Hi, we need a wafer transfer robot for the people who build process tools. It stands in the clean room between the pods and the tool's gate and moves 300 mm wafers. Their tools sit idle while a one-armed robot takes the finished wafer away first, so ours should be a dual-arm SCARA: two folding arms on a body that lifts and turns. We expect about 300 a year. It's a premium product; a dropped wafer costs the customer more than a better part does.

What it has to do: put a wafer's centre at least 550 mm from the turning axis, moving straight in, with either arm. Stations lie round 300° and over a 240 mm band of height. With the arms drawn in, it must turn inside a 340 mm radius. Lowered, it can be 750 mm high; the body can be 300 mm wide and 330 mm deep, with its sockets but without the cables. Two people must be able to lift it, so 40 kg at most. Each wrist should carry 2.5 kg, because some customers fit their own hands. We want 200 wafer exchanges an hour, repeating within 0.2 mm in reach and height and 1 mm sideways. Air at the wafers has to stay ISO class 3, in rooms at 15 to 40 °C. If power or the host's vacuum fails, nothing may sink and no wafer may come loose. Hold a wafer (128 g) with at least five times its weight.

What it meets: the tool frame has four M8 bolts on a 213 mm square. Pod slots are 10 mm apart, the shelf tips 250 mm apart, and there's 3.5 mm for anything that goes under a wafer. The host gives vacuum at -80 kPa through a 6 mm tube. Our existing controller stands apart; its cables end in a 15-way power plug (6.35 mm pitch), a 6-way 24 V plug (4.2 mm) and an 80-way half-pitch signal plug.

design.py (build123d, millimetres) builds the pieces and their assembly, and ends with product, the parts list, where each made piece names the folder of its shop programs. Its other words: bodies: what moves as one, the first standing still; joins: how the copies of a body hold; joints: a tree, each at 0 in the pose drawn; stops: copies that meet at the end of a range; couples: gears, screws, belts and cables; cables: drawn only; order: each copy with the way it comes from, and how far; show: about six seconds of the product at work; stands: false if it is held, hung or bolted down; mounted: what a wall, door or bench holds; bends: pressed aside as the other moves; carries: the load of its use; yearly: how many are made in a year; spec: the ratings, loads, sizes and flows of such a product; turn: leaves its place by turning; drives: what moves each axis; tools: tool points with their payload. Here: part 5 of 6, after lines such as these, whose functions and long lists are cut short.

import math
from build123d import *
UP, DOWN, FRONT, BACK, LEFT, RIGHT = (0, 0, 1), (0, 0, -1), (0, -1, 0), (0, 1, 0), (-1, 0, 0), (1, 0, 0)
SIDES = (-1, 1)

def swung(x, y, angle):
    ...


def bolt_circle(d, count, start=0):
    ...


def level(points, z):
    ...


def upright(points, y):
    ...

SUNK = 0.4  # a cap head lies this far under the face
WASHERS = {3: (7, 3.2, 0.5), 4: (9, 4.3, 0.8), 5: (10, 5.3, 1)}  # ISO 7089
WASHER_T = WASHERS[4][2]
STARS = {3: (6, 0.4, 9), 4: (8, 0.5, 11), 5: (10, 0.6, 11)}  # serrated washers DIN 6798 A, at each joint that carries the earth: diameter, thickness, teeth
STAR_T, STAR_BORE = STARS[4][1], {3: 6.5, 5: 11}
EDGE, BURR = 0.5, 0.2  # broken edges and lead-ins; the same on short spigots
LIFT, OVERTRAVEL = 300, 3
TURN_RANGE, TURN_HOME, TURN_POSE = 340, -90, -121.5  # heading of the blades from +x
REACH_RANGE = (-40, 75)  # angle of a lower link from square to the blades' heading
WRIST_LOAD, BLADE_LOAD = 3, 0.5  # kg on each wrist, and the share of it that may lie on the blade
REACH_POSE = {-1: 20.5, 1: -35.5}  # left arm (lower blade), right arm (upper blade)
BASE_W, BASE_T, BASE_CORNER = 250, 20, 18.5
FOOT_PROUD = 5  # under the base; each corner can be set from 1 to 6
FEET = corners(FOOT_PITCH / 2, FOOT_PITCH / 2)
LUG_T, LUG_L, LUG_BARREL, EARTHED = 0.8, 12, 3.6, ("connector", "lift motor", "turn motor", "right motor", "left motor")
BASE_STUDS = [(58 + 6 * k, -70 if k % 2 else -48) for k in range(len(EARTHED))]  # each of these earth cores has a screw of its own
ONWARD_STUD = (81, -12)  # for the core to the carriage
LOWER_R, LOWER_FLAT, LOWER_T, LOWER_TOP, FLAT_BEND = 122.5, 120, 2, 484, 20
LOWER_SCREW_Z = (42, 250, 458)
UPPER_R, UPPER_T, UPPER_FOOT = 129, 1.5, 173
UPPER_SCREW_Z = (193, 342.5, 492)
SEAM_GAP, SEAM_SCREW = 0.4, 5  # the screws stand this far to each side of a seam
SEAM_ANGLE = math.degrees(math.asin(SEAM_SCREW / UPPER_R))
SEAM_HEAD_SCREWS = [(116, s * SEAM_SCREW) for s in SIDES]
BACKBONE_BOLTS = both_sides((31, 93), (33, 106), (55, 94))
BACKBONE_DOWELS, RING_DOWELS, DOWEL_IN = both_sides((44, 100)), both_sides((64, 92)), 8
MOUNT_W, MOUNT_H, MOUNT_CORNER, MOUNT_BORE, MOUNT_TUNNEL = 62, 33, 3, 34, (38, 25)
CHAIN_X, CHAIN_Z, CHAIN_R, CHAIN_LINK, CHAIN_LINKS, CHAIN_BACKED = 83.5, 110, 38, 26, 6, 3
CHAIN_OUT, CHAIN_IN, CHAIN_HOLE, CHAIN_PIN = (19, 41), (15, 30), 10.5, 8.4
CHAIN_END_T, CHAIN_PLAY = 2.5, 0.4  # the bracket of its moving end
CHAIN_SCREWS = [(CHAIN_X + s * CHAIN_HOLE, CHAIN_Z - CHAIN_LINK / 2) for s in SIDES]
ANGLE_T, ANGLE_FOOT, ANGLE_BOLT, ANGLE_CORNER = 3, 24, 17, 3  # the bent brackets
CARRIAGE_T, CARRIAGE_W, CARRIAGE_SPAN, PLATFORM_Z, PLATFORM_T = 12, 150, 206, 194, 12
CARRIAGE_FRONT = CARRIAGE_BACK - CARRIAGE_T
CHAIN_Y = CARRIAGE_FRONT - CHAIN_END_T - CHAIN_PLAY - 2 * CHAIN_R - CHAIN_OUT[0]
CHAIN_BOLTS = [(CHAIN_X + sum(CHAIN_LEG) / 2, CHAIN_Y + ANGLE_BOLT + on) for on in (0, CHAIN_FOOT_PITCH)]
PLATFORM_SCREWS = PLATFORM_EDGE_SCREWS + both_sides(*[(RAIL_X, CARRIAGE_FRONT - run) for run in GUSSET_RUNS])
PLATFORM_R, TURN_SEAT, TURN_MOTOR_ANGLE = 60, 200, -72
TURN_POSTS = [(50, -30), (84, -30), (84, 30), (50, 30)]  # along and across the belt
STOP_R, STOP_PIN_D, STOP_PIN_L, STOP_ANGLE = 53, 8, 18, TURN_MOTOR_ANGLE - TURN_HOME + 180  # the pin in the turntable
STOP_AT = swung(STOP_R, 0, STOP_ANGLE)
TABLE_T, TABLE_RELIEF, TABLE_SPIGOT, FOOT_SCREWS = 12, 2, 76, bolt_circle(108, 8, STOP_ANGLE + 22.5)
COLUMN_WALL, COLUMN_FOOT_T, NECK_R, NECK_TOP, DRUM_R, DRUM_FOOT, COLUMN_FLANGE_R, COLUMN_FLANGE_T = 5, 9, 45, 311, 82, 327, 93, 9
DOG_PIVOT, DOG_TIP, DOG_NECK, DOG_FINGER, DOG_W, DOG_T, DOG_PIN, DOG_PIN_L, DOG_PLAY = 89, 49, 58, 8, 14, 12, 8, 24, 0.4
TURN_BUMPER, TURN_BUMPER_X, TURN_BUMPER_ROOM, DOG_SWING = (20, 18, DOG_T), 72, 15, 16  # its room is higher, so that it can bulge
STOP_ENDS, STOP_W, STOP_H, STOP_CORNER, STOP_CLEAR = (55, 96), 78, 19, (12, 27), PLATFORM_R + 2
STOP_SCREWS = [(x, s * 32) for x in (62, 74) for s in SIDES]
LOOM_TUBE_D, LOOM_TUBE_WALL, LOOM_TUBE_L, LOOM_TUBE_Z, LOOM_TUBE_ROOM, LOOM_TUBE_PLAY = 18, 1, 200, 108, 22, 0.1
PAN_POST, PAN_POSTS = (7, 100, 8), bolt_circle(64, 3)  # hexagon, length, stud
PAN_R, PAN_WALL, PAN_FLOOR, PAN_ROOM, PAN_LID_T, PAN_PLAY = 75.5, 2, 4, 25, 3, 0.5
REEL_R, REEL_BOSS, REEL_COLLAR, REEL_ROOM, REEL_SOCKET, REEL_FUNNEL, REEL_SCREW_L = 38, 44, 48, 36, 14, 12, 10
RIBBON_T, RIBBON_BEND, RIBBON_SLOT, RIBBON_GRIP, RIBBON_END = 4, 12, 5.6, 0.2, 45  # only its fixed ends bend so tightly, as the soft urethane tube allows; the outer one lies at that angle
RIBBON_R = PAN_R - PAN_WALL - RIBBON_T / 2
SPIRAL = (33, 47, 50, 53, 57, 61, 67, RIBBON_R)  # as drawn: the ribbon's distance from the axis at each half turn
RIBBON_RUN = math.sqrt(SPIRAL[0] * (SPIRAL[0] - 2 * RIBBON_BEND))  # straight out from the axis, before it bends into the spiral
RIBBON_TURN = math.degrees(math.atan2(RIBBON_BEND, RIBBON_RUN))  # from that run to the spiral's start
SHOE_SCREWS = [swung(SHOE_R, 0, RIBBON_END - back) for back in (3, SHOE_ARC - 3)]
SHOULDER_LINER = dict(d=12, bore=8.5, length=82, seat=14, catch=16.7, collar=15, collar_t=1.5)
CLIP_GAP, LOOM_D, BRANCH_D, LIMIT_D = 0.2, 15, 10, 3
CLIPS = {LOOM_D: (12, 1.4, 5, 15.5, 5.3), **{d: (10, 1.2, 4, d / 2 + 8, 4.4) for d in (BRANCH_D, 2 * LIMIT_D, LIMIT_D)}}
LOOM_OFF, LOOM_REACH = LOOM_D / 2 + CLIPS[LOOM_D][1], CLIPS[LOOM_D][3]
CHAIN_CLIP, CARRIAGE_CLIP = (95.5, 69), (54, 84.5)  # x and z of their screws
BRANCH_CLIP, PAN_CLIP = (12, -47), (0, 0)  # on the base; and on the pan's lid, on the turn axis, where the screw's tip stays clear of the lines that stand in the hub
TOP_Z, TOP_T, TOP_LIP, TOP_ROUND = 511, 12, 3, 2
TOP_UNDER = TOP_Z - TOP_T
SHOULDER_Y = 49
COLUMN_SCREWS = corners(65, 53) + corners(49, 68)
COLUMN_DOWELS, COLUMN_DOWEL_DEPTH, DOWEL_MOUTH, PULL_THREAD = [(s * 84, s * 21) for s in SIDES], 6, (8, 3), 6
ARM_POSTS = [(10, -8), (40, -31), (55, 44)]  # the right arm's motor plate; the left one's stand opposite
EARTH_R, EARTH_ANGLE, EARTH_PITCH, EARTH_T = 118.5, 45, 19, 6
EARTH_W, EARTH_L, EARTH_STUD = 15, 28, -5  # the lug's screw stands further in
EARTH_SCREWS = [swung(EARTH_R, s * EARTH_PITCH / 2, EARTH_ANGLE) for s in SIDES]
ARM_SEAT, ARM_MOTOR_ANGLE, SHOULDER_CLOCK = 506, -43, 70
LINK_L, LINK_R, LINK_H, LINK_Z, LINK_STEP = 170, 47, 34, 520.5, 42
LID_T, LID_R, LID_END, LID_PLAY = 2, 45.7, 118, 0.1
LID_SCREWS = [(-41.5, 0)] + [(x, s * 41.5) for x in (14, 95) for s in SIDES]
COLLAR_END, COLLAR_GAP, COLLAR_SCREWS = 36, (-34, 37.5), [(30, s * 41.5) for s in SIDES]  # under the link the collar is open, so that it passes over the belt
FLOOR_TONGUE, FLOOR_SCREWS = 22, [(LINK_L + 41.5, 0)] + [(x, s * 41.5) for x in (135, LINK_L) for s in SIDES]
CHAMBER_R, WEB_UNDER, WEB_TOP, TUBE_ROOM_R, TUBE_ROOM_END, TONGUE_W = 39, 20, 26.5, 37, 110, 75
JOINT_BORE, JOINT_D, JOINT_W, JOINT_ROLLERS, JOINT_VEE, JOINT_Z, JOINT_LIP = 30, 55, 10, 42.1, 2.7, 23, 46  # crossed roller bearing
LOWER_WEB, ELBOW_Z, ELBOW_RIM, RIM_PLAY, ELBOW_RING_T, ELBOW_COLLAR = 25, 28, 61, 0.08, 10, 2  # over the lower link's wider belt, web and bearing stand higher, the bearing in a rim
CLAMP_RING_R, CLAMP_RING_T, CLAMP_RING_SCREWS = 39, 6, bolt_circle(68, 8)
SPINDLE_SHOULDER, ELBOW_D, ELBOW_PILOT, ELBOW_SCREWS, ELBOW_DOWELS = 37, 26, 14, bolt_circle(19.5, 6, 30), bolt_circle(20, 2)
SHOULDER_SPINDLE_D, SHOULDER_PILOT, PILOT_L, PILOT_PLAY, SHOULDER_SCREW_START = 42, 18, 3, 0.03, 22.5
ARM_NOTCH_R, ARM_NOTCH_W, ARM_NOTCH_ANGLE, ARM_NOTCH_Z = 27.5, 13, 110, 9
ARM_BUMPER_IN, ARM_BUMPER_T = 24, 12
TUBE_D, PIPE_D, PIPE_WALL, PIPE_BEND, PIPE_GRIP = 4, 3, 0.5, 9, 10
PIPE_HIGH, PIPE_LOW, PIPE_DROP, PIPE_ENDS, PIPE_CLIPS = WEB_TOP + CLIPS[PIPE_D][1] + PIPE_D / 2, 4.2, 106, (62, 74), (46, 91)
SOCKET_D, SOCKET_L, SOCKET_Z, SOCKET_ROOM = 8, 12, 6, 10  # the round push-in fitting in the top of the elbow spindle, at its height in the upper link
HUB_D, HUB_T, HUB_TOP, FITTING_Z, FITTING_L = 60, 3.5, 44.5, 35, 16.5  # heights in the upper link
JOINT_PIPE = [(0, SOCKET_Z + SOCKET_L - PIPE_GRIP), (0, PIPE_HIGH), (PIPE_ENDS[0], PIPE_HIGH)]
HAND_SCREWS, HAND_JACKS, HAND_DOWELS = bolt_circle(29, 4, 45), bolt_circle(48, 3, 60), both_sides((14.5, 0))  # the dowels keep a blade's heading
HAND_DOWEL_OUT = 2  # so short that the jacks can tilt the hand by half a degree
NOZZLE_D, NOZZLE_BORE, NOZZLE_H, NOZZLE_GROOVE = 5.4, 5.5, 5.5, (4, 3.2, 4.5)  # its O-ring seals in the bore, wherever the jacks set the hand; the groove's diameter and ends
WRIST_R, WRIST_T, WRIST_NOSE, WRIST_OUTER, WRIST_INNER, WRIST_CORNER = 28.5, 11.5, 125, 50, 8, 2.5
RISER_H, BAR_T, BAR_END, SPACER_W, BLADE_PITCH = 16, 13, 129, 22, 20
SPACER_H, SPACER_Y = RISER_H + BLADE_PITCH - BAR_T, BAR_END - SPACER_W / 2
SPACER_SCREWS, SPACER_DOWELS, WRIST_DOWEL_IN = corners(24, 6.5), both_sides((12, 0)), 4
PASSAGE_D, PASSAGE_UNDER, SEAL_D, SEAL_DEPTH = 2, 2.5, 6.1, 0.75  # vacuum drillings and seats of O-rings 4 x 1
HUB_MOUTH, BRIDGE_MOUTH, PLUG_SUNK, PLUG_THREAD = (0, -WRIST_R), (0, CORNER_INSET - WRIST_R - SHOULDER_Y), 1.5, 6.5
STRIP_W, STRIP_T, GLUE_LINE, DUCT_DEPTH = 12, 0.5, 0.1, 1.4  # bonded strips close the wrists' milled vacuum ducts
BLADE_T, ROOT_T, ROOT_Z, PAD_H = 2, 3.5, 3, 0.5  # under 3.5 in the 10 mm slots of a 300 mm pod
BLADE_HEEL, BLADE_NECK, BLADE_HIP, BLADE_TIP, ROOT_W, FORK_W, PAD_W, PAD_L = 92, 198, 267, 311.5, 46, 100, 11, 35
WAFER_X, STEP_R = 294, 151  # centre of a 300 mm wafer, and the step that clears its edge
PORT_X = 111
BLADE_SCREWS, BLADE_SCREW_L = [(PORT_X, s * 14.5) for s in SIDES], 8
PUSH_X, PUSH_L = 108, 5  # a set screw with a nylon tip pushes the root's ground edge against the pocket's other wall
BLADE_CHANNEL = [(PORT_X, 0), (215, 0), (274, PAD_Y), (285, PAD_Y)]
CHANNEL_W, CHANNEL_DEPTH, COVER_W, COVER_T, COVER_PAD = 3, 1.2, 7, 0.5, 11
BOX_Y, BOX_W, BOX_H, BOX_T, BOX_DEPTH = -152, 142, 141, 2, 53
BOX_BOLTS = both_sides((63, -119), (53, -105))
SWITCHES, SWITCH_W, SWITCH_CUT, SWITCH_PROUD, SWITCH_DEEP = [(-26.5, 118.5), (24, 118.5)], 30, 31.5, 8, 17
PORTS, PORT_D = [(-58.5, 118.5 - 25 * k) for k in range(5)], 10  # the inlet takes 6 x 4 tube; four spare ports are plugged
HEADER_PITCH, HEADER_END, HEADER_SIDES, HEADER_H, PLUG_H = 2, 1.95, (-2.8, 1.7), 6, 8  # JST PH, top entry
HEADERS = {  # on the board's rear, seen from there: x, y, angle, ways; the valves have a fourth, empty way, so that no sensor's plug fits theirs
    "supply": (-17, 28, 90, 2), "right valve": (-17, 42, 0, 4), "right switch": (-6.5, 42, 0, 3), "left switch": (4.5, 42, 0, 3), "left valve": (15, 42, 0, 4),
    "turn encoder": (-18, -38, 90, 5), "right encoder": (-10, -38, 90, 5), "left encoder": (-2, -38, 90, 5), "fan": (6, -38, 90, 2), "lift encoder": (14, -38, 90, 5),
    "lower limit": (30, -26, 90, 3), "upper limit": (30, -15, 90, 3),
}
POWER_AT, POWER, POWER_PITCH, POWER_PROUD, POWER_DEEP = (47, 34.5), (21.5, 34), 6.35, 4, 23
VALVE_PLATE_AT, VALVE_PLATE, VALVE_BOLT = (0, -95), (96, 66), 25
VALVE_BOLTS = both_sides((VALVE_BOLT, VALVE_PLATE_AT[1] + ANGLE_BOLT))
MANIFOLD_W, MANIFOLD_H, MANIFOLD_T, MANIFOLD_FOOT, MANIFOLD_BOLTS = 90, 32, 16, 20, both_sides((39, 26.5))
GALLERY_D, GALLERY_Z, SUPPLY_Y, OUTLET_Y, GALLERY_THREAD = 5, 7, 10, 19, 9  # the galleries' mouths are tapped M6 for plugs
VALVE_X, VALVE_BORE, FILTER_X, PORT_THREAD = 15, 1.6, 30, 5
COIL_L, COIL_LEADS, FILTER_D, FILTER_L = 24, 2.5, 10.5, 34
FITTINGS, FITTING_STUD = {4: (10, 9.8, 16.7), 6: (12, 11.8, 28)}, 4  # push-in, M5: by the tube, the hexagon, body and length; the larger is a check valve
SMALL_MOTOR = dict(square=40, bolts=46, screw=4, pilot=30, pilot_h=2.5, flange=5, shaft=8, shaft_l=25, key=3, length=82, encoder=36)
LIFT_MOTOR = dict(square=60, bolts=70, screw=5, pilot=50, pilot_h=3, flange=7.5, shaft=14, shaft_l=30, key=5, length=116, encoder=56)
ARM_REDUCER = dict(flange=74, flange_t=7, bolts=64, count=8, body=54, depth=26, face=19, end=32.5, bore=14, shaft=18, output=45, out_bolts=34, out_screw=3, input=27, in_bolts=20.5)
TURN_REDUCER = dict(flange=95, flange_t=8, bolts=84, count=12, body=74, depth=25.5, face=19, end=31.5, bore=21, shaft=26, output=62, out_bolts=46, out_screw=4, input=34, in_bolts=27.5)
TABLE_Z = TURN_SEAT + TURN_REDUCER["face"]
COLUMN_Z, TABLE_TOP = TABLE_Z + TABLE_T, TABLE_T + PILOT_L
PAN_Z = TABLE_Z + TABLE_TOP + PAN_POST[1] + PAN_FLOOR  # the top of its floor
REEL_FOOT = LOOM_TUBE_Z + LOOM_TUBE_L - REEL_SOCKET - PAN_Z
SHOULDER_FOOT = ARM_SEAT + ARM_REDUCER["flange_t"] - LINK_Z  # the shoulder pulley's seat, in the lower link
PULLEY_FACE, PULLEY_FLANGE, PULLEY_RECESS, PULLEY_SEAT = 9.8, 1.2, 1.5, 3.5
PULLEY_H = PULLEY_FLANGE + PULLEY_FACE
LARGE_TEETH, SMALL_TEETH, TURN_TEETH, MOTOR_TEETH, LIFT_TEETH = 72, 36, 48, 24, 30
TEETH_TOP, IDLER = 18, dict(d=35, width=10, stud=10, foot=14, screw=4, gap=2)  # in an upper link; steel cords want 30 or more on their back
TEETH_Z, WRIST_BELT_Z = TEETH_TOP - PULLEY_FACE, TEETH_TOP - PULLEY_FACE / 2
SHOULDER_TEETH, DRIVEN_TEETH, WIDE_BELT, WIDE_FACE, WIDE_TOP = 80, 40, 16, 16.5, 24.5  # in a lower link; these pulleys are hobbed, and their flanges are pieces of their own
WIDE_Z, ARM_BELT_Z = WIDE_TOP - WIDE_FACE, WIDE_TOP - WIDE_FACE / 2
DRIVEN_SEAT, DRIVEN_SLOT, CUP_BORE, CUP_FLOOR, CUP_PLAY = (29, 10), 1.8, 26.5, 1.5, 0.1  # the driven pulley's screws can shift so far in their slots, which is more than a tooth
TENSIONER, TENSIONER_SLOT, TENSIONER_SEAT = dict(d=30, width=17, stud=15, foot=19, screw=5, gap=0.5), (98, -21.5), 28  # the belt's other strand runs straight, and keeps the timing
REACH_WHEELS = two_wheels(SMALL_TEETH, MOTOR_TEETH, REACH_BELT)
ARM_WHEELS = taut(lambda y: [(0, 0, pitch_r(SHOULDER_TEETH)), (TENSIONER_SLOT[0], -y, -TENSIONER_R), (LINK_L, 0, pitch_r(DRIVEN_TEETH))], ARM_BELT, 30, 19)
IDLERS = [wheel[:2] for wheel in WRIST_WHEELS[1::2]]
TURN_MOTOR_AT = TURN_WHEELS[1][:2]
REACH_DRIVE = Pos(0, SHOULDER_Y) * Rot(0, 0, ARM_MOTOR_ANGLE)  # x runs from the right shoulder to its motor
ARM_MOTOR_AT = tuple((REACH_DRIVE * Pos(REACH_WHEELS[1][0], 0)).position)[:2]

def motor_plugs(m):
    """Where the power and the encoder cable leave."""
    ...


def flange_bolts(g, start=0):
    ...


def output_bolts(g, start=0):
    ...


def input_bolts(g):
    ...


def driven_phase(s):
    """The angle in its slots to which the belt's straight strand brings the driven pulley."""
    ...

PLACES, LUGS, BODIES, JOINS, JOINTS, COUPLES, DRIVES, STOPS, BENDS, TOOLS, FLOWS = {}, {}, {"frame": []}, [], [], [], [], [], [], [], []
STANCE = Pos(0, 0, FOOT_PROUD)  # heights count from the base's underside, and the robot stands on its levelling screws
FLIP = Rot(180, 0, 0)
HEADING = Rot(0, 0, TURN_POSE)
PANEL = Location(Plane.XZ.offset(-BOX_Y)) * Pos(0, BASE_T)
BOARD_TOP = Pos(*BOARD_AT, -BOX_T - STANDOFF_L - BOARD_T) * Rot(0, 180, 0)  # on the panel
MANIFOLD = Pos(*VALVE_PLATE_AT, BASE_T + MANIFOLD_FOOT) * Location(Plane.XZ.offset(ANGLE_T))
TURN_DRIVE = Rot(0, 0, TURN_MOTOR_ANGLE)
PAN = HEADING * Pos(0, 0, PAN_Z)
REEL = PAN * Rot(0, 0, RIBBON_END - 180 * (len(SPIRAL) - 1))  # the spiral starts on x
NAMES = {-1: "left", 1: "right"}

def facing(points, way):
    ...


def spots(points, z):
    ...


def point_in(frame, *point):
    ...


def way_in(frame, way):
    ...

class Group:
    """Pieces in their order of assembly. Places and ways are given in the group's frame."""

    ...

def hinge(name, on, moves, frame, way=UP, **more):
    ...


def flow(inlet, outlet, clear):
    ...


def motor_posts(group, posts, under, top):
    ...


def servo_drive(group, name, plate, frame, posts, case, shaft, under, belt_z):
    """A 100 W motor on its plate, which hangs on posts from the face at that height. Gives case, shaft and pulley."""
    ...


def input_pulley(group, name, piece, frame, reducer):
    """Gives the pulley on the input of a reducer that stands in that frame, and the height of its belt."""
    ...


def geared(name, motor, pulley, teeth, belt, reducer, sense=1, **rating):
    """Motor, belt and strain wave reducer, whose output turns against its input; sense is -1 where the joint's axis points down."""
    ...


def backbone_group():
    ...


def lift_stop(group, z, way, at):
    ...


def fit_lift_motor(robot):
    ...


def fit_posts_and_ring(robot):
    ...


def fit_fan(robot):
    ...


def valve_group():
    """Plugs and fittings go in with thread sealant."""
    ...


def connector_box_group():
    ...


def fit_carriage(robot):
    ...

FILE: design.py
def fit_chain(robot):
    robot.put("Chain end", Location(Plane((CHAIN_X, CARRIAGE_FRONT, CHAIN_Z), UP, FRONT)), way=FRONT, travel=30, body="carriage")
    robot.screws("M4x12", upright(CHAIN_SCREWS, CARRIAGE_FRONT - CHAIN_END_T), FRONT, "Countersunk", "carriage")
    robot.put("Chain bracket", Pos(CHAIN_X, CHAIN_Y, BASE_T), way=RIGHT)
    robot.screws("M4x10", level(CHAIN_BOLTS, BASE_T + ANGLE_T))
    robot.clamp(LOOM_D, *upright([CHAIN_CLIP], CHAIN_Y), BACK, LEFT, length=16)
    robot.nuts(5, upright([CHAIN_CLIP], CHAIN_Y - ANGLE_T), FRONT)
    robot.put("Drag chain", Location(Plane((CHAIN_X, CHAIN_Y, CHAIN_Z), UP, BACK)), travel=450)
    robot.screws("M4x12", upright(CHAIN_SCREWS, CHAIN_Y + (CHAIN_OUT[0] - CHAIN_IN[0]) / 2), BACK, "Button")
    robot.nuts(4, upright(CHAIN_SCREWS, CHAIN_Y - ANGLE_T), FRONT)


def turn_drive_group():
    g, seat, top = Group("turn drive", "carriage"), Pos(0, 0, TURN_SEAT), PLATFORM_Z + PLATFORM_T
    hinge("turn", "carriage", "column", seat, range=[TURN_HOME + s * TURN_RANGE / 2 - TURN_POSE for s in SIDES])
    platform = g.put("Platform", Pos(0, 0, PLATFORM_Z))
    reducer = g.step(g.place("Turn reducer housing", seat) + g.place("Turn reducer output", HEADING * seat, body="column") + g.place("Turn reducer input", TURN_DRIVE * seat, body="turn input"))
    g.screws("M3x14", level(flange_bolts(TURN_REDUCER), TURN_SEAT + TURN_REDUCER["flange_t"]))
    pulley, belt_z = input_pulley(g, "turn", "Turn pulley", TURN_DRIVE * seat, TURN_REDUCER)
    motor_posts(g, [swung(*post, TURN_MOTOR_ANGLE) for post in TURN_POSTS], PLATFORM_Z, top)
    shaft = TURN_DRIVE * Pos(TURN_MOTOR_AT)
    motor = servo_drive(g, "turn", "Turn motor plate", TURN_DRIVE, TURN_POSTS, shaft * Rot(0, 0, 90), shaft, PLATFORM_Z, belt_z)
    geared("turn", motor, pulley, TURN_TEETH, g.thread("Turn belt", TURN_DRIVE * Pos(0, 0, belt_z)), reducer, rated=22, peak=56, speed=270)  # 0.32 N m x 100 x 0.7; 4500 rpm
    stop = Group("turn stop", "carriage", TURN_DRIVE * Pos(0, 0, top))
    housing = stop.put("Stop housing")
    bumpers = stop.put("Turn bumper", *[Pos(TURN_BUMPER_X, s * (DOG_W + TURN_BUMPER[1]) / 2) for s in SIDES], way=DOWN, travel=30, join=(housing, "glue"))
    g.dowels(DOG_PIN, DOG_PIN_L, [point_in(stop.frame, DOG_PIVOT, 0)], platform)
    dog = g.put("Stop dog", stop.frame, body="stop dog")
    hinge("stop dog", "carriage", "stop dog", stop.frame * Pos(DOG_PIVOT, 0, DOG_T / 2), range=[-DOG_SWING, DOG_SWING], holds_by=[bumpers[0], dog])
    BENDS.extend([bumper, dog] for bumper in bumpers)
    g.take(stop)
    g.screws("M5x25", [point_in(stop.frame, *screw, STOP_H - 5 - SUNK) for screw in STOP_SCREWS])
    return g


def fit_turntable(robot):
    g = Group("turntable", "column", HEADING * Pos(0, 0, TABLE_Z))
    table = g.put("Turntable")
    g.put("Stop pin", Pos(*STOP_AT, TABLE_T - STOP_PIN_L - EDGE), join=(table, "press"))
    robot.take(g)
    robot.screws("M4x16", [point_in(g.frame, *bolt, TABLE_TOP - 4 - SUNK) for bolt in output_bolts(TURN_REDUCER)], body="column")
    robot.at(g.body, g.frame).put("Pan post", *spots(PAN_POSTS, TABLE_TOP), travel=30)


def fit_column(robot):
    g = Group("column", "column", HEADING)
    column = g.put("Column", Pos(0, 0, COLUMN_Z))
    g.put("Head dowel", *spots(COLUMN_DOWELS, TOP_UNDER - COLUMN_DOWEL_DEPTH), travel=30, join=(column, "press"))
    robot.take(g, travel=400)
    for x, y, z in [point_in(HEADING, *bolt, COLUMN_Z + COLUMN_FOOT_T) for bolt in FOOT_SCREWS]:  # from the front, past the neck
        robot.screws("M4x16", [(x, y, z)], body="column")
        robot.by_way_of([0, 0, 20], [round(math.copysign(NECK_R + 10, x) - x, 1), 0, 0], [0, -BASE_W, 0])


def fit_wrap(robot):
    """Through the column's mouth. The holder's screw is drawn up on the tube once the ribbon is wound in."""
    g, pan, hub = robot.at("column", PAN), Group("wrap pan", "column", PAN), Group("wrap hub", "carriage", REEL)
    pan.put("Wrap pan")
    pan.put("Ribbon clamp")
    pan.screws("M3x12", level(SHOE_SCREWS, -PAN_FLOOR), DOWN, "Countersunk")
    g.take(pan, travel=200)
    g.screws("M4x12", level(PAN_POSTS, 0), kind="Countersunk")
    hub.put("Wrap hub")
    hub.put("Loom tube", Pos(0, 0, LOOM_TUBE_Z - PAN_Z), way=DOWN, join=("Tube holder-1", "clamp"))
    for way in (RIGHT, BACK):
        hub.screws(f"M4x{REEL_SCREW_L}", [Vector(way) * (LOOM_TUBE_D / 2 + REEL_SCREW_L) + (0, 0, REEL_FOOT + REEL_SOCKET / 2)], way, "Set")
    g.take(hub, travel=420)
    g.put("Wrap lid", Pos(0, 0, PAN_ROOM), travel=200)
    g.screws("M3x12", level(SHOE_SCREWS, PAN_ROOM + PAN_LID_T), kind="Countersunk")
    g.clamp(BRANCH_D, (*PAN_CLIP, PAN_ROOM + PAN_LID_T), UP, RIGHT, length=8)


def link_frames(s):
    """Of the left (-1) or right (1) arm: the lower link's, the upper link's and the hand's, the last at the upper link's height."""
    angle = s * (90 - REACH_POSE[s])
    lower = HEADING * Pos(0, s * SHOULDER_Y, LINK_Z) * Rot(0, 0, angle)
    upper = lower * Pos(LINK_L, 0, LINK_STEP) * Rot(0, 0, -2 * angle)
    return lower, upper, upper * Pos(LINK_L, 0) * Rot(0, 0, angle)


def head_group():
    g, inputs = Group("head", "column", HEADING), []
    g.put("Top plate", Pos(0, 0, TOP_UNDER))
    motor_posts(g, [(s * x, s * y) for s in SIDES for x, y in ARM_POSTS], TOP_UNDER, TOP_Z)
    for s, side in NAMES.items():
        name, half, seat = f"{side} reach", Rot(0, 0, 90 - 90 * s), Pos(0, s * SHOULDER_Y, ARM_SEAT)
        drive, clocked = half * REACH_DRIVE, seat * Rot(0, 0, s * SHOULDER_CLOCK)
        hinge(name, "column", f"{side} lower link", HEADING * seat, (0, 0, -s), range=[end - REACH_POSE[s] for end in REACH_RANGE])
        reducer = g.step(g.place("Arm reducer housing", clocked)
                         + g.place("Arm reducer output", seat * Rot(0, 0, s * (90 - REACH_POSE[s]) + SHOULDER_SCREW_START), body=f"{side} lower link")
                         + g.place("Arm reducer input", drive * Pos(0, 0, ARM_SEAT), body=f"{name} input"))
        wheel = Group(f"{side} shoulder pulley", g.body, HEADING * clocked * Pos(0, 0, LINK_Z - ARM_SEAT))
        fixed = wheel.put("Shoulder pulley")
        wheel.put("Shoulder sleeve", Pos(0, 0, SHOULDER_FOOT + EDGE), way=DOWN, travel=30, join=(fixed, "press"))
        wheel.put("Arm bumper", Pos(0, 0, ARM_NOTCH_Z), Pos(0, 0, ARM_NOTCH_Z + ARM_BUMPER_T) * FLIP, travel=30, join=(fixed, "glue"))
        g.take(wheel)
        g.screws("M3x16", [point_in(clocked, *bolt, TOP_UNDER + 3 + SUNK - ARM_SEAT) for bolt in flange_bolts(ARM_REDUCER)], DOWN)
        inputs.append((s, name, half, drive, reducer, *input_pulley(g, name, "Small pulley", drive * Pos(0, 0, ARM_SEAT), ARM_REDUCER)))
    for s, name, half, drive, reducer, pulley, belt_z in inputs:
        shaft = drive * Pos(REACH_WHEELS[1][0], 0) * Rot(0, 0, 180 / MOTOR_TEETH)
        motor = servo_drive(g, name, "Arm motor plate", half, ARM_POSTS, half * Pos(ARM_MOTOR_AT), shaft, TOP_UNDER, belt_z)
        geared(name, motor, pulley, SMALL_TEETH, g.thread("Reach belt", drive * Pos(0, 0, belt_z)), reducer, sense=-s, rated=5.4, peak=18, speed=190)  # the reducer's ratings
    bar = Rot(0, 0, EARTH_ANGLE) * Pos(EARTH_R, 0, TOP_UNDER - STARS[3][1] - EARTH_T)
    g.put("Serrated washer M3", *spots(EARTH_SCREWS, TOP_UNDER - STARS[3][1]), way=DOWN)  # between the brass and the anodised plate
    g.put("Earth bar", bar, way=DOWN)
    g.earthed_screws(3, 14, level(EARTH_SCREWS, TOP_Z - 3 - SUNK))
    g.earth("bar", point_in(bar, EARTH_STUD, 0), DOWN, way_in(bar, LEFT), screw=("M4x6", "Button"))
    return g


def fit_lower_covers(robot):
    """The countersinks are cut after anodising, so that the screws earth the covers."""
    for piece in ("Rear lower cover", "Front lower cover"):
        robot.put(piece, Pos(0, 0, BASE_T), travel=500)
    for s in SIDES:
        robot.screws("M2.5x6", [(s * LOWER_FLAT, t * SEAM_SCREW, z) for t in SIDES for z in LOWER_SCREW_Z], (s, 0, 0), "Countersunk")


def fit_upper_covers(robot):
    halves = [HEADING, HEADING * Rot(0, 0, 180)]
    for half in halves:
        robot.put("Seam bar", half * Pos(0, 0, TOP_UNDER), way=way_in(half, RIGHT), body="column")
        robot.earthed_screws(3, 14, [point_in(half, *screw, TOP_Z - 3 - SUNK) for screw in SEAM_HEAD_SCREWS], body="column")
    for half in halves:
        robot.put("Upper cover", half * Pos(0, 0, UPPER_FOOT), way=way_in(half, BACK), body="column")
        for row in (half * Rot(0, 0, SEAM_ANGLE), half * Rot(0, 0, 180 - SEAM_ANGLE)):
            out, seat = way_in(row, RIGHT), UPPER_R + STARS[3][1]
            for washer, r in (("Serrated washer M3", UPPER_R), ("Washer M3", seat)):
                robot.put(washer, *facing([point_in(row, r, 0, z) for z in UPPER_SCREW_Z], out), way=out, body="column")
            robot.screws("M3x6", [point_in(row, seat + WASHERS[3][2], 0, z) for z in UPPER_SCREW_Z], out, "Button", "column")


# ---- Arms


def link_group(name, frame, carried, far, heights, link, spindle, ring, spacer, fitting):
    """A link with its collar, and the joint at its far end; what turns in that joint lies in the frame far, on the body carried.
    heights: of spacer and bearing in the link, and of the clamp ring over it. Gives the group and the clamp ring."""
    g, end, (spacer_z, bearing_z, ring_t) = Group(name, name, frame), Pos(LINK_L, 0), heights
    g.put(link)
    g.put("Link collar", way=DOWN)
    g.screws("M2.5x6", level(COLLAR_SCREWS, 0), DOWN, "Countersunk")
    g.unit(end * Pos(0, 0, bearing_z), {"Joint bearing outer": name, "Joint bearing inner": carried})
    for piece in (spindle, ring) if spindle == "Elbow spindle" else (ring, spindle):
        if piece == spindle:
            g.put(spindle, far, body=carried)
        else:
            clamp = g.put(ring, end * Pos(0, 0, LINK_H))
            g.screws(f"M2.5x{ring_t + 2}", [(LINK_L + x, y, LINK_H + ring_t - 2.5 - SUNK) for x, y in CLAMP_RING_SCREWS])
    g.put(fitting, far * Pos(0, 0, FITTING_Z) * FLIP, way=DOWN, body=carried)
    g.put(spacer, far * Pos(0, 0, spacer_z), way=DOWN, body=carried)
    return g, clamp


def fit_link(robot, link, size, screws, belt, belt_place):
    """The belt is laid slack on the fixed pulley in the open, and the link goes over it; far pulley and idlers follow from below, in sight. Gives the link's group and the belt."""
    g = robot.at(link.body, link.frame)
    belt = g.thread(belt, belt_place)
    g.take(link)
    g.screws(size, level(screws, WEB_TOP))
    return g, belt


def fit_idler(g, s, name, piece, sizes, at, web):
    """Under the web at that height. Gives its joint and its roller."""
    name, low = f"{g.body} {name}", web - sizes["gap"] - sizes["width"]
    _, roller = g.step(g.place(f"{piece} stud", Pos(*at, web)) + g.place(f"{piece} roller", Pos(*at, low), body=name), DOWN, LINK_H)
    hinge(name, g.body, name, g.frame * Pos(*at, low + sizes["width"] / 2), (0, 0, -s))
    return name, roller


def fit_lower_link(robot, s, link, carried, far):
    """With shoulder and elbow spindle pinned, the tensioner is set to 250 N in the belt; only then are the driven pulley's screws tightened. Gives the belt, that pulley and the idler."""
    g, belt = fit_link(robot, link, "M3x25", output_bolts(ARM_REDUCER, SHOULDER_SCREW_START), f"{NAMES[s].title()} arm belt", Pos(0, 0, ARM_BELT_Z))
    wheel, at = g.put("Driven pulley", far * Pos(0, 0, WIDE_Z) * Rot(0, 0, driven_phase(s)), way=DOWN, body=carried), ARM_WHEELS[1][:2]
    g.put("Driven flange", far * Pos(0, 0, WIDE_Z), way=DOWN, body=carried)
    g.screws("M3x12", [point_in(far, *bolt, WIDE_Z + DRIVEN_SEAT[1] - CUP_FLOOR) for bolt in input_bolts(ARM_REDUCER)], DOWN, body=carried, travel=35)
    idler = fit_idler(g, s, "tensioner", "Tensioner", TENSIONER, at, LOWER_WEB)
    g.put("Washer M5", Pos(*at, TENSIONER_SEAT))
    g.screws("M5x16", level([at], TENSIONER_SEAT + WASHERS[5][2]), kind="Button")
    close_link(g)
    return belt, wheel, [idler]

def fit_upper_link(robot, s, link, carried, far):
    """With elbow, hub and wrist pulley pinned, the pulley's screws are tightened and the idlers set. Gives the belt, that pulley and the idlers."""
    g, belt = fit_link(robot, link, "M3x12", ELBOW_SCREWS, f"{NAMES[s].title()} wrist belt", Pos(LINK_L, 0, WRIST_BELT_Z) * Rot(0, 180, 0))
    wheel, idlers, out = g.put("Wrist pulley", far * Pos(0, 0, TEETH_TOP - PULLEY_H), body=carried), [], (LINK_L, 0, 0)
    g.by_way_of((0, 0, -WEB_TOP), out)
    g.screws("M3x10", [point_in(far, *bolt, TEETH_TOP - PULLEY_H + PULLEY_SEAT) for bolt in input_bolts(ARM_REDUCER)], DOWN, body=carried, travel=25)
    for k, (x, y) in enumerate(IDLERS, 1):
        idlers.append(fit_idler(g, s, f"idler {k}", "Idler", IDLER, (x, y), WEB_UNDER))
        g.by_way_of((0, 0, TEETH_TOP - PULLEY_H - WEB_UNDER - EDGE), (x / 2, -y, 0), (x / 2, 0, 0), (0, 0, -IDLER["width"]), out)
    g.put("Washer M4", *spots(IDLERS, WEB_TOP))
    g.screws("M4x16", level(IDLERS, WEB_TOP + WASHER_T))
    close_link(g)
    return belt, wheel, idlers


def close_link(g):
    """Pipes, floor and lid."""
    (_, t, _, reach, _), gap, out = CLIPS[PIPE_D], sum(PIPE_ENDS) / 2, (LINK_L, 0, 0)
    pipes = g.put("Joint pipe"), g.put("Link pipe")
    g.by_way_of((0, 0, -LINK_H), out)
    for x, held in zip(PIPE_CLIPS, pipes):
        g.put(f"Cable clamp {PIPE_D}", Pos(x, 0, WEB_TOP) * Rot(0, 0, 90), join=(held, "clamp"))
        g.by_way_of((gap - x, 0, 0), (0, 0, LINK_H))
    g.screws("M4x10", [(x, reach, WEB_TOP + 2 * t + CLIP_GAP) for x in PIPE_CLIPS], kind="Button")
    g.put("Link floor")
    g.by_way_of((COLLAR_END - FLOOR_TONGUE, 0, -EDGE), (0, 0, -LID_T - EDGE), out, turn={"at": point_in(STANCE * g.frame, COLLAR_END, 0), "axis": way_in(g.frame, BACK), "angle": 1.2})
    g.screws("M2.5x6", level(FLOOR_SCREWS, 0), DOWN, "Countersunk", travel=15)
    g.put("Link lid", Pos(0, 0, LINK_H - LID_T))
    g.screws("M2.5x6", level(LID_SCREWS, LINK_H), kind="Countersunk")


def fit_arm(robot, s, number):
    side, (lower_frame, upper_frame, hand_frame) = NAMES[s], link_frames(s)
    elbow = f"{side} upper link", lower_frame.inverse() * upper_frame * Pos(0, 0, -LINK_STEP)
    hand = f"{side} hand", upper_frame.inverse() * hand_frame
    lower, elbow_pulley = link_group(f"{side} lower link", lower_frame, *elbow, (WIDE_TOP, ELBOW_Z, ELBOW_RING_T), "Lower link", "Elbow spindle", "Elbow pulley", "Elbow spacer", "Elbow fitting")
    lower.put("Pipe socket", Pos(LINK_L, 0, LINK_STEP + SOCKET_Z), body=elbow[0])
    lower.dowels(3, 8, [point_in(elbow[1], *dowel, LINK_STEP + WEB_UNDER) for dowel in ELBOW_DOWELS], f"Elbow spindle-{number}", depth=WRIST_DOWEL_IN, body=elbow[0])
    upper, _ = link_group(elbow[0], upper_frame, *hand, (TEETH_TOP, JOINT_Z, CLAMP_RING_T), "Upper link", "Wrist spindle", "Wrist ring", "Wrist flange", "Wrist fitting")
    hub = Group(f"{side} shoulder spindle", lower.body, lower_frame * Rot(0, 0, SHOULDER_SCREW_START))
    spindle = hub.put("Shoulder spindle", Pos(0, 0, ARM_SEAT + ARM_REDUCER["face"] - LINK_Z))
    hub.put("Shoulder liner", Pos(0, 0, WEB_UNDER + PILOT_L), join=(spindle, "press"))
    robot.take(hub)
    stages = [fit_lower_link(robot, s, lower, *elbow), fit_upper_link(robot, s, upper, *hand)]
    hinge(f"{side} elbow", lower.body, upper.body, upper_frame * Pos(0, 0, ELBOW_Z + JOINT_W / 2 - LINK_STEP), (0, 0, -s))
    hinge(f"{side} wrist", upper.body, hand[0], hand_frame * Pos(0, 0, JOINT_Z + JOINT_W / 2), (0, 0, -s))
    # Each belt rides round a pulley that stands still on the part before it, so that the wrist runs straight and keeps its heading.
    drives = [("elbow", "reach", f"Shoulder pulley-{number}", SHOULDER_TEETH / DRIVEN_TEETH), ("wrist", "elbow", elbow_pulley, SMALL_TEETH / LARGE_TEETH)]
    for (joint, drive, fixed, ratio), (belt, pulley, idlers) in zip(drives, stages):
        COUPLES.append({"follows": f"{side} {joint}", "drive": f"{side} {drive}", "between": [pulley, fixed], "belt": belt, "ratio": -ratio, "planet": True})
        # An idler runs on its belt's smooth back, and so turns against the pulleys as if the belt were crossed
        COUPLES.extend({"follows": idler, "drive": f"{side} {joint}", "between": [roller, pulley], "belt": belt, "crossed": True} for idler, roller in idlers)


# ---- Hands


def plug(group, mouth, t):
    """A set screw with thread sealant closes the vacuum drilling of a plate so thick."""
    group.screws("M2.5x4", [(mouth[0], mouth[1] + PLUG_SUNK, t - PASSAGE_UNDER)], FRONT, "Set")


def wrist_group(s, piece, frame):
    g, middle = Group(f"{NAMES[s]} wrist", f"{NAMES[s]} hand", frame), -s * SHOULDER_Y
    plate = g.put(piece)
    g.put("Blade nut", *[Pos(x, middle + y) for x, y in BLADE_SCREWS], way=DOWN, join=(plate, "press"))
    g.put("Wrist strip", Pos(0, middle), way=DOWN, join=(plate, "glue"))
    g.put("O-ring", Pos(PORT_X, middle, ROOT_Z - SEAL_DEPTH / 2))
    fork = Group(f"{NAMES[s]} blade", g.body, frame * Pos(0, middle, ROOT_Z))
    blade = fork.put("Blade")
    fork.put("Channel cover", way=DOWN, join=(blade, "glue"))
    g.take(fork)
    g.put("Blade set screw", *facing([(PUSH_X, middle - ROOT_W / 2 - PUSH_L, ROOT_Z + ROOT_T / 2)], FRONT), way=FRONT, travel=20)
    g.put("Blade clamp", Pos(0, middle, ROOT_Z + ROOT_T))
    g.screws(f"M3x{BLADE_SCREW_L}", [(x, middle + y, BLADE_SCREW_L) for x, y in BLADE_SCREWS])
    TOOLS.append({"on": blade, "at": point_in(STANCE * fork.frame, WAFER_X, 0, BLADE_T + PAD_H), "payload_kg": BLADE_LOAD})
    TOOLS.append({"on": plate, "at": point_in(STANCE * frame), "payload_kg": WRIST_LOAD - BLADE_LOAD})
    flow(point_in(fork.frame, *BLADE_CHANNEL[-1], BLADE_T - EDGE), point_in(link_frames(s)[2], 0, 0, FITTING_Z), round(CHANNEL_DEPTH - COVER_T - GLUE_LINE, 1))
    return g


def through_dowels(group, host, height, length, places):
    """Pressed through a piece so high, to stand out at both ends."""
    group.dowels(3, length, level(places, height), host, depth=height + WRIST_DOWEL_IN)


def fit_hands(robot):
    left, right = [link_frames(s)[2] * Pos(0, 0, HUB_TOP) for s in SIDES]
    groove = Pos(0, 0, sum(NOZZLE_GROOVE[1:]) / 2)
    for s, frame in zip(SIDES, (left, right)):
        robot.put("O-ring", frame * groove, body=f"{NAMES[s]} hand")
    riser = Group("wrist riser", "left hand", left)
    through_dowels(riser, riser.put("Wrist riser"), RISER_H, WRIST_DOWEL_IN + RISER_H + HAND_DOWEL_OUT, HAND_DOWELS)
    riser.put("O-ring", Pos(0, 0, RISER_H) * groove)
    robot.take(riser)
    lower = wrist_group(-1, "Lower wrist", left * Pos(0, 0, RISER_H))
    lower.put("Hub strip", Pos(0, 0, WRIST_T - STRIP_T) * Rot(0, 0, 90), join=("Lower wrist-1", "glue"))
    bar, spacer = Group("wrist bar", "right hand", right), Pos(0, SPACER_Y, BAR_T)
    bar.put("Wrist dowel", *spots(HAND_DOWELS, -HAND_DOWEL_OUT), way=DOWN, join=(bar.put("Wrist bar"), "press"))
    plug(bar, HUB_MOUTH, BAR_T)
    pillar = Group("wrist spacer", "right hand", right * spacer)
    through_dowels(pillar, pillar.put("Wrist spacer"), SPACER_H, 30, SPACER_DOWELS)
    for z, way in ((0, DOWN), (SPACER_H, UP)):
        pillar.put("O-ring", Pos(0, 0, z - way[2] * SEAL_DEPTH / 2), way=way)
    bar.take(pillar)
    bar.screws("M3x16", [(x, SPACER_Y + y, 3 + SUNK) for x, y in SPACER_SCREWS], DOWN)
    for hand, t, size in ((lower, WRIST_T, "M3x30"), (bar, BAR_T, "M3x16")):
        robot.take(hand)
        robot.screws(size, [point_in(hand.frame, *screw, t - 3 - SUNK) for screw in HAND_SCREWS], body=hand.body)
        robot.screws("M4x10", [point_in(hand.frame, *jack, 10) for jack in HAND_JACKS], kind="Set", body=hand.body)
    upper = wrist_group(1, "Upper wrist", right * Pos(0, 0, BAR_T + SPACER_H))
    plug(upper, BRIDGE_MOUTH, WRIST_T)
    robot.take(upper)
    robot.screws("M3x16", [point_in(upper.frame, x, SPACER_Y + y, WRIST_T - 3 - SUNK) for x, y in SPACER_SCREWS], body=upper.body)


# ---- The whole robot


def lay_out():
    robot = Group("robot", "frame")
    robot.dowels(6, 16, level(BACKBONE_DOWELS, BASE_T), robot.put("Base plate"))
    robot.put("Levelling nut", *spots(FEET, BASE_T))
    robot.put("Levelling screw", *spots(FEET, -FOOT_PROUD))
    lift_stop(robot, BASE_T, UP, -OVERTRAVEL)
    robot.take(backbone_group())
    robot.screws("M6x25", level(BACKBONE_BOLTS, 6 + SUNK), DOWN)
    fit_lift_motor(robot)
    fit_fan(robot)
    fit_carriage(robot)
    for name, stud in zip((*EARTHED, "base out"), level(BASE_STUDS + [ONWARD_STUD], BASE_T)):
        robot.earth(name, stud, UP, FRONT)
    fit_chain(robot)
    robot.clamp(BRANCH_D, (*BRANCH_CLIP, BASE_T), UP, FRONT)
    robot.take(valve_group(), FRONT)
    robot.screws("M4x10", level(VALVE_BOLTS, BASE_T + ANGLE_T))
    robot.take(turn_drive_group(), travel=500)
    robot.screws("M4x20", level(PLATFORM_SCREWS, PLATFORM_Z + PLATFORM_T), body="carriage")
    fit_turntable(robot)
    robot.take(connector_box_group(), FRONT)
    for front, rear in zip(BOX_BOLTS[::2], BOX_BOLTS[1::2]):  # the front ones come in behind the roof, and take a long ball-end driver
        for bolt, moves in ((front, ([0, 0, 20], [rear[0] - front[0], rear[1] - front[1], 0], [0, 0, 200])), (rear, ([0, 0, 200],))):
            robot.put("Serrated washer", *spots([bolt], BASE_T + BOX_T))
            robot.by_way_of(*moves)
            robot.screws("M4x10", level([bolt], BASE_T + BOX_T + STAR_T))
            robot.by_way_of(*moves)
    fit_posts_and_ring(robot)
    fit_column(robot)
    fit_wrap(robot)
    fit_lower_covers(robot)
    robot.take(head_group())
    robot.earthed_screws(3, 14, [point_in(HEADING, *screw, TOP_Z - 3 - SUNK) for screw in COLUMN_SCREWS], body="column")
    fit_upper_covers(robot)
    for number, s in enumerate(SIDES, 1):
        fit_arm(robot, s, number)
    fit_hands(robot)
    return robot.steps


ORDER = lay_out()


# ======== Cables and tubes: runs of (body, point, heading)

POWER_D, ENCODER_D, LEAD_D, WIRE_D, SUPPLY_D = 4, 3, 2, 1.3, 6
GATE_X, GATE_Y, LOOM_Z = 59, BOX_Y + BOX_DEPTH, 40  # the gap between the valve bracket and the box's side
LIMIT_JOG, LIMIT_Z, LIMIT_CORNER_Y = (5, 18), BASE_T + MOUNT_H + LIFT_MOTOR["length"] + 7, -40  # the limit cables step round the manifold, and cross over the lift motor
LOOM_BEND, LOOM_RING, LANE, OUTER_LANES, INNER_LANES = 22, 5.4, 5.5, CHAIN_R + 3, CHAIN_R - 2
LOOM = {  # each line's angle round the loom's middle, and its lane and bend radius in the chain
    "turn power": (22.5, 2, OUTER_LANES), "right tube": (67.5, 1, OUTER_LANES), "right power": (None, 0, OUTER_LANES), "left power": (112.5, -1, OUTER_LANES), "left tube": (157.5, -2, OUTER_LANES),
    "earth": (-22.5, 1.5, INNER_LANES), "turn encoder": (-67.5, 0.5, INNER_LANES), "right encoder": (-112.5, -0.5, INNER_LANES), "left encoder": (-157.5, -1.5, INNER_LANES),
}
FLOOR_LANES = {"lift encoder": 0, "fan": 3, "left encoder": 6, "right encoder": 9.5, "turn encoder": 13}  # side by side under the valves, and round the bracket's edge
BRANCH = {"left tube": 90, "left power": 210, "left encoder": 330}  # each line's angle in the left arm's clamp
RIBBON = {"left tube": TUBE_D, "left power": POWER_D, "left encoder": ENCODER_D, "right tube": TUBE_D, "right power": POWER_D, "right encoder": ENCODER_D, "earth": LEAD_D}  # bonded side by side, from the pan's floor up
EARTH_LANES = [58 + 2.2 * k for k in range(len(EARTHED))]  # on the floor of the gate
PLUGS = {}  # where each motor takes its power and its encoder cable
for name, body, frame, motor in [("lift", "frame", PLACES["Lift motor case"][0], LIFT_MOTOR), *zip(("turn", "left", "right"), ("carriage", "column", "column"), PLACES["Servo case"], [SMALL_MOTOR] * 3)]:
    for kind, socket in zip(("power", "encoder"), motor_plugs(motor)):
        PLUGS[f"{name} {kind}"] = [[body, point_in(frame, *socket), way_in(frame, FRONT)]]


def run(body, *stations, frame=Location()):
    return [[body, point_in(frame, *point), way_in(frame, Vector(way).normalized())] for point, way in stations]


def bent(radius, *points, across=RIGHT):
    """Frames along a run of straights and bends through the points: z is its heading, and x is carried along without twist."""
    points = [Vector(point) for point in points]
    ways = [(b - a).normalized() for a, b in zip(points, points[1:])]
    planes = [Plane(points[0], across, ways[0])]
    for corner, a, b in zip(points[1:], ways, ways[1:]):
        tangent = radius * math.tan(math.radians(a.get_angle(b)) / 2)
        planes += [Plane(corner - a * tangent, planes[-1].x_dir, a), carried(planes[-1], corner + b * tangent, b)]
    planes.append(Plane(points[-1], planes[-1].x_dir, ways[-1]))
    return [Location(planes[0])] + [Location(b) for a, b in zip(planes, planes[1:]) if (b.origin - a.origin).length > 0.1]


def carried(plane, point, way):
    """The plane, brought to that point and heading without twist."""
    return Plane(point, plane.x_dir.rotate(Axis((0, 0, 0), plane.z_dir.cross(way)), plane.z_dir.get_angle(way)), way)


def laid(body, frames, x=0, y=0, way=UP):
    return [station for frame in frames for station in run(body, ((x, y, 0), way), frame=frame)]


def loom_frames():
    """The loom's middle: from the chain's fixed end halfway to the gate, and from its moving end to the turn axis and up the tube."""
    x, y, half = CHAIN_CLIP[0] - LOOM_REACH, CHAIN_Y + LOOM_OFF, CLIPS[LOOM_D][0] / 2 + 1
    fixed = bent(LOOM_BEND, (x, y, CHAIN_CLIP[1] + half), (x, y, LOOM_Z), ((x + GATE_X) / 2, (y + GATE_Y) / 2, LOOM_Z))
    y, z = CARRIAGE_FRONT - LOOM_OFF, CARRIAGE_CLIP[1] - LOOM_REACH
    return fixed, bent(LOOM_BEND, (CHAIN_X, y - 3, z + LOOM_BEND), (CHAIN_X, y, z), (26, y, z), (0, 0, LOOM_TUBE_Z - LOOM_D), (0, 0, LOOM_TUBE_Z + LOOM_TUBE_L))


def in_wrap(line):
    """Out through the hub's channel, round the spiral in half circles, and past the clamp up through the lid."""
    sizes, k = list(RIBBON.values()), list(RIBBON).index(line)
    z, top = sum(sizes[:k]) + sizes[k] / 2, sum(sizes) - sizes[-1] / 2 + RIBBON_BEND
    channel = REEL * Rot(0, 0, -RIBBON_TURN)
    x, y, _ = point_in(channel.inverse(), *loom_legs(line)[-1][-1][1])
    stations = run("carriage", ((x, y, z + x - RIBBON_RUN), UP), ((RIBBON_RUN, 0, z), RIGHT), frame=channel)
    for n, (near, far) in enumerate(zip(SPIRAL, SPIRAL[1:])):
        middle = REEL * Rot(0, 0, 180 * n) * Pos((near - far) / 2, 0, z)
        stations += laid("column" if n else "carriage", [middle * Rot(0, 0, angle) for angle in range(0, 180, 45)], (near + far) / 2, 0, BACK)
    end = PAN * Rot(0, 0, RIBBON_END)
    return stations + run("column", ((RIBBON_R, 0, z), BACK), frame=end) + run("column", ((RIBBON_R - PAN_PLAY, 0, top), UP), frame=end * Rot(0, 0, math.degrees((top - z) / RIBBON_R)))


def loom_legs(line):
    """A line's way with the loom: from the gate; through the chain; across the carriage; and up the tube."""
    (angle, lane, bend), (fixed, moving) = LOOM[line], loom_frames()
    u, v = (0, 0) if angle is None else swung(LOOM_RING, 0, angle)
    x, middle, top = CHAIN_X + lane * LANE, CHAIN_Y + CHAIN_OUT[0] / 2 + CHAIN_R, CHAIN_Z + CHAIN_LINKS * CHAIN_LINK
    arch = [((x, middle - c * bend, top + s * bend), (0, s, c)) for c, s in bolt_circle(2, 8)[:5]]
    chain = run("frame", ((x, middle - bend, CHAIN_Z), UP), *arch) + run("carriage", ((x, middle + bend, CHAIN_Z + 6), DOWN))
    before, after = laid("frame", fixed[::-1], u, v, DOWN), laid("carriage", moving, u, -v)
    return before[:2], before[2:] + chain + after[:3], after[3:-2], after[-2:]


def in_loom(line):
    """The turn motor's two lines leave the loom after the carriage's first clamp."""
    legs = loom_legs(line)
    return sum(legs[:2], []) if line.startswith("turn") else sum(legs, []) + in_wrap(line)


def lug(name, sense):
    """At a ring terminal's barrel: leaving it (1) or entering it (-1)."""
    body, frame = LUGS[name]
    return run(body, ((0, -LUG_L, LUG_BARREL / 2), (0, -sense, 0)), frame=frame)


def from_power(column, row):
    """Out of the 15-way connector, counted from its middle."""
    return run("frame", ((POWER_AT[0] + column * POWER_PITCH, POWER_AT[1] + row * POWER_PITCH, -POWER_DEEP), DOWN), frame=PANEL)


def on_board(header, way=UP, aside=0):
    x, y, *_ = HEADERS[header]
    return run("frame", ((x + aside, y, PLUG_H), way), frame=PANEL * BOARD_TOP)


def to_gate(header):
    """From the board's lower row of headers, under the valves, to the gate."""
    (x, y, z), out, edge = on_board(header)[0][1], 3 * ENCODER_D + FLOOR_LANES[header], VALVE_PLATE[0] / 2 - 5.5
    return laid("frame", bent(3 * ENCODER_D, (x, y, z), (x, GATE_Y - out, z), (edge, GATE_Y - out, z))) + run("frame", ((edge + out, GATE_Y, z), BACK))


def in_branch(angle, way, d=POWER_D):
    """Through the clamp on the base, at that angle round its middle."""
    (width, t, _, reach, _), (y, z) = CLIPS[BRANCH_D], swung((BRANCH_D - d) / 2 - CLIP_GAP, 0, angle)
    return run("frame", *[((BRANCH_CLIP[0] + s * way[0] * width / 2, BRANCH_CLIP[1] - reach + y, BASE_T + t + BRANCH_D / 2 + z), way) for s in SIDES])


def up_to(socket, gap, radius, low, aside=0):
    """Rises from the height low, so far in front of a motor's socket, and bends into it."""
    (body, middle, way), = PLUGS[socket]
    end = Vector(middle) + aside * Vector(way).cross(Vector(UP))
    corner = end - gap * Vector(way)
    return laid(body, bent(radius, (corner.X, corner.Y, low), corner, end))


def in_drum(line):
    """With the loom through the wrap; the left arm's three lines go on across the lid, through their clamp."""
    stations = in_loom(line)
    if line in BRANCH:
        (width, t, _, reach, _), (x, up) = CLIPS[BRANCH_D], swung((BRANCH_D - POWER_D) / 2 - CLIP_GAP, 0, BRANCH[line])
        z, (out, across, _) = PAN_ROOM + PAN_LID_T + t + BRANCH_D / 2 + up, point_in(PAN.inverse(), *stations[-1][1])
        stations += run("column", ((out - 8, across - 15, PAN_ROOM + 2 * RIBBON_BEND + 2 + up), (-0.5, -1, 0)), *[((reach + x, -s * width / 2, z), FRONT) for s in SIDES], frame=PAN)
    return stations


def to_arm_motor(s, kind):
    """The right motor's sockets look at the lid's notch; the left one's cables turn back into theirs."""
    line = f"{NAMES[s]} {kind}"
    z = PLUGS[line][0][1][2]
    return in_drum(line) + run("column", ((-ARM_MOTOR_AT[0] / 2, -52, z - 4), (-1, 0, 0.2)) if s < 0 else ((41, 47, z + 1), (0.5, -1, 0.1)), frame=HEADING) + PLUGS[line]


def to_shoulder(s):
    """From the wrap up beside the motors, through the liner and onto the lower link's pipe."""
    mouth = LINK_Z + WEB_UNDER + PILOT_L - SHOULDER_LINER["length"]
    return (in_drum(f"{NAMES[s]} tube") + run("column", *[((0, s * SHOULDER_Y, z), UP) for z in (mouth - 30, mouth)], frame=HEADING)
            + run(f"{NAMES[s]} lower link", ((0, 0, JOINT_PIPE[0][1] + PIPE_GRIP), UP), frame=link_frames(s)[0]))


def in_links(s):
    """The straight tube that is pushed over the ends of each link's two pipes."""
    ends = [((x + side * PIPE_GRIP, 0, PIPE_HIGH), RIGHT) for x, side in zip(PIPE_ENDS, SIDES)]
    return [run(f"{NAMES[s]} {link} link", *ends, frame=frame) for link, frame in zip(("lower", "upper"), link_frames(s))]


def port(x, length, sense):
    """In a push-in port that stands so high on the manifold: leaving it (1) or entering it (-1)."""
    return run("frame", ((x, MANIFOLD_H + length, GALLERY_Z), (0, sense, 0)), frame=MANIFOLD)


def lines(d, finish, *runs):
    return [{"d": d, "finish": finish, "through": [[body, point_in(STANCE, *point), way] for body, point, way in stations]} for stations in runs]


def side_by_side(stations, across, colours=("red", "black")):
    """Single wires at the headers' pitch."""
    return [{"d": WIRE_D, "finish": f"{colour} plastic",
             "through": [[body, point_in(STANCE * Pos(*point), *Vector(across) * (k - (len(colours) - 1) / 2) * HEADER_PITCH), way] for body, point, way in stations]} for k, colour in enumerate(colours)]


def vacuum_tubes():
    y = VALVE_PLATE_AT[1] - ANGLE_T - GALLERY_Z
    inlet = run("frame", ((*PORTS[0], -19), DOWN), frame=PANEL) + run("frame", ((-32, y, 146), RIGHT), ((0, y, 114), DOWN)) + port(0, FITTINGS[SUPPLY_D][2], -1)
    to_loom = {-1: run("frame", ((-31, -88, 123), BACK), ((-32, -71, 106), DOWN), ((-33, -79, 56), DOWN), ((-11, -68, 29), (1, 0.5, -0.3))) + in_branch(210, RIGHT)
               + run("frame", ((34, -72, 27), (1, -0.7, 0.2)), ((51, -80, 39), (1, 0, 0.5))),
               1: run("frame", ((47, -100, 124), (1, 0.3, 0)), ((64, -95, 106), DOWN), ((64, -93, 68), DOWN))}
    tubes = []
    for s, switch in zip(SIDES, SWITCHES):
        tubes += [port(s * VALVE_X, FITTINGS[TUBE_D][2], 1) + run("frame", ((s * 18, y, 116), (s * 0.2, 0, 1))) + run("frame", ((*switch, -SWITCH_DEEP - 8), UP), frame=PANEL),
                  port(s * FILTER_X, FILTER_L, 1) + to_loom[s] + to_shoulder(s), *in_links(s)]
    return lines(SUPPLY_D, "black plastic", inlet) + lines(TUBE_D, "black plastic", *tubes)
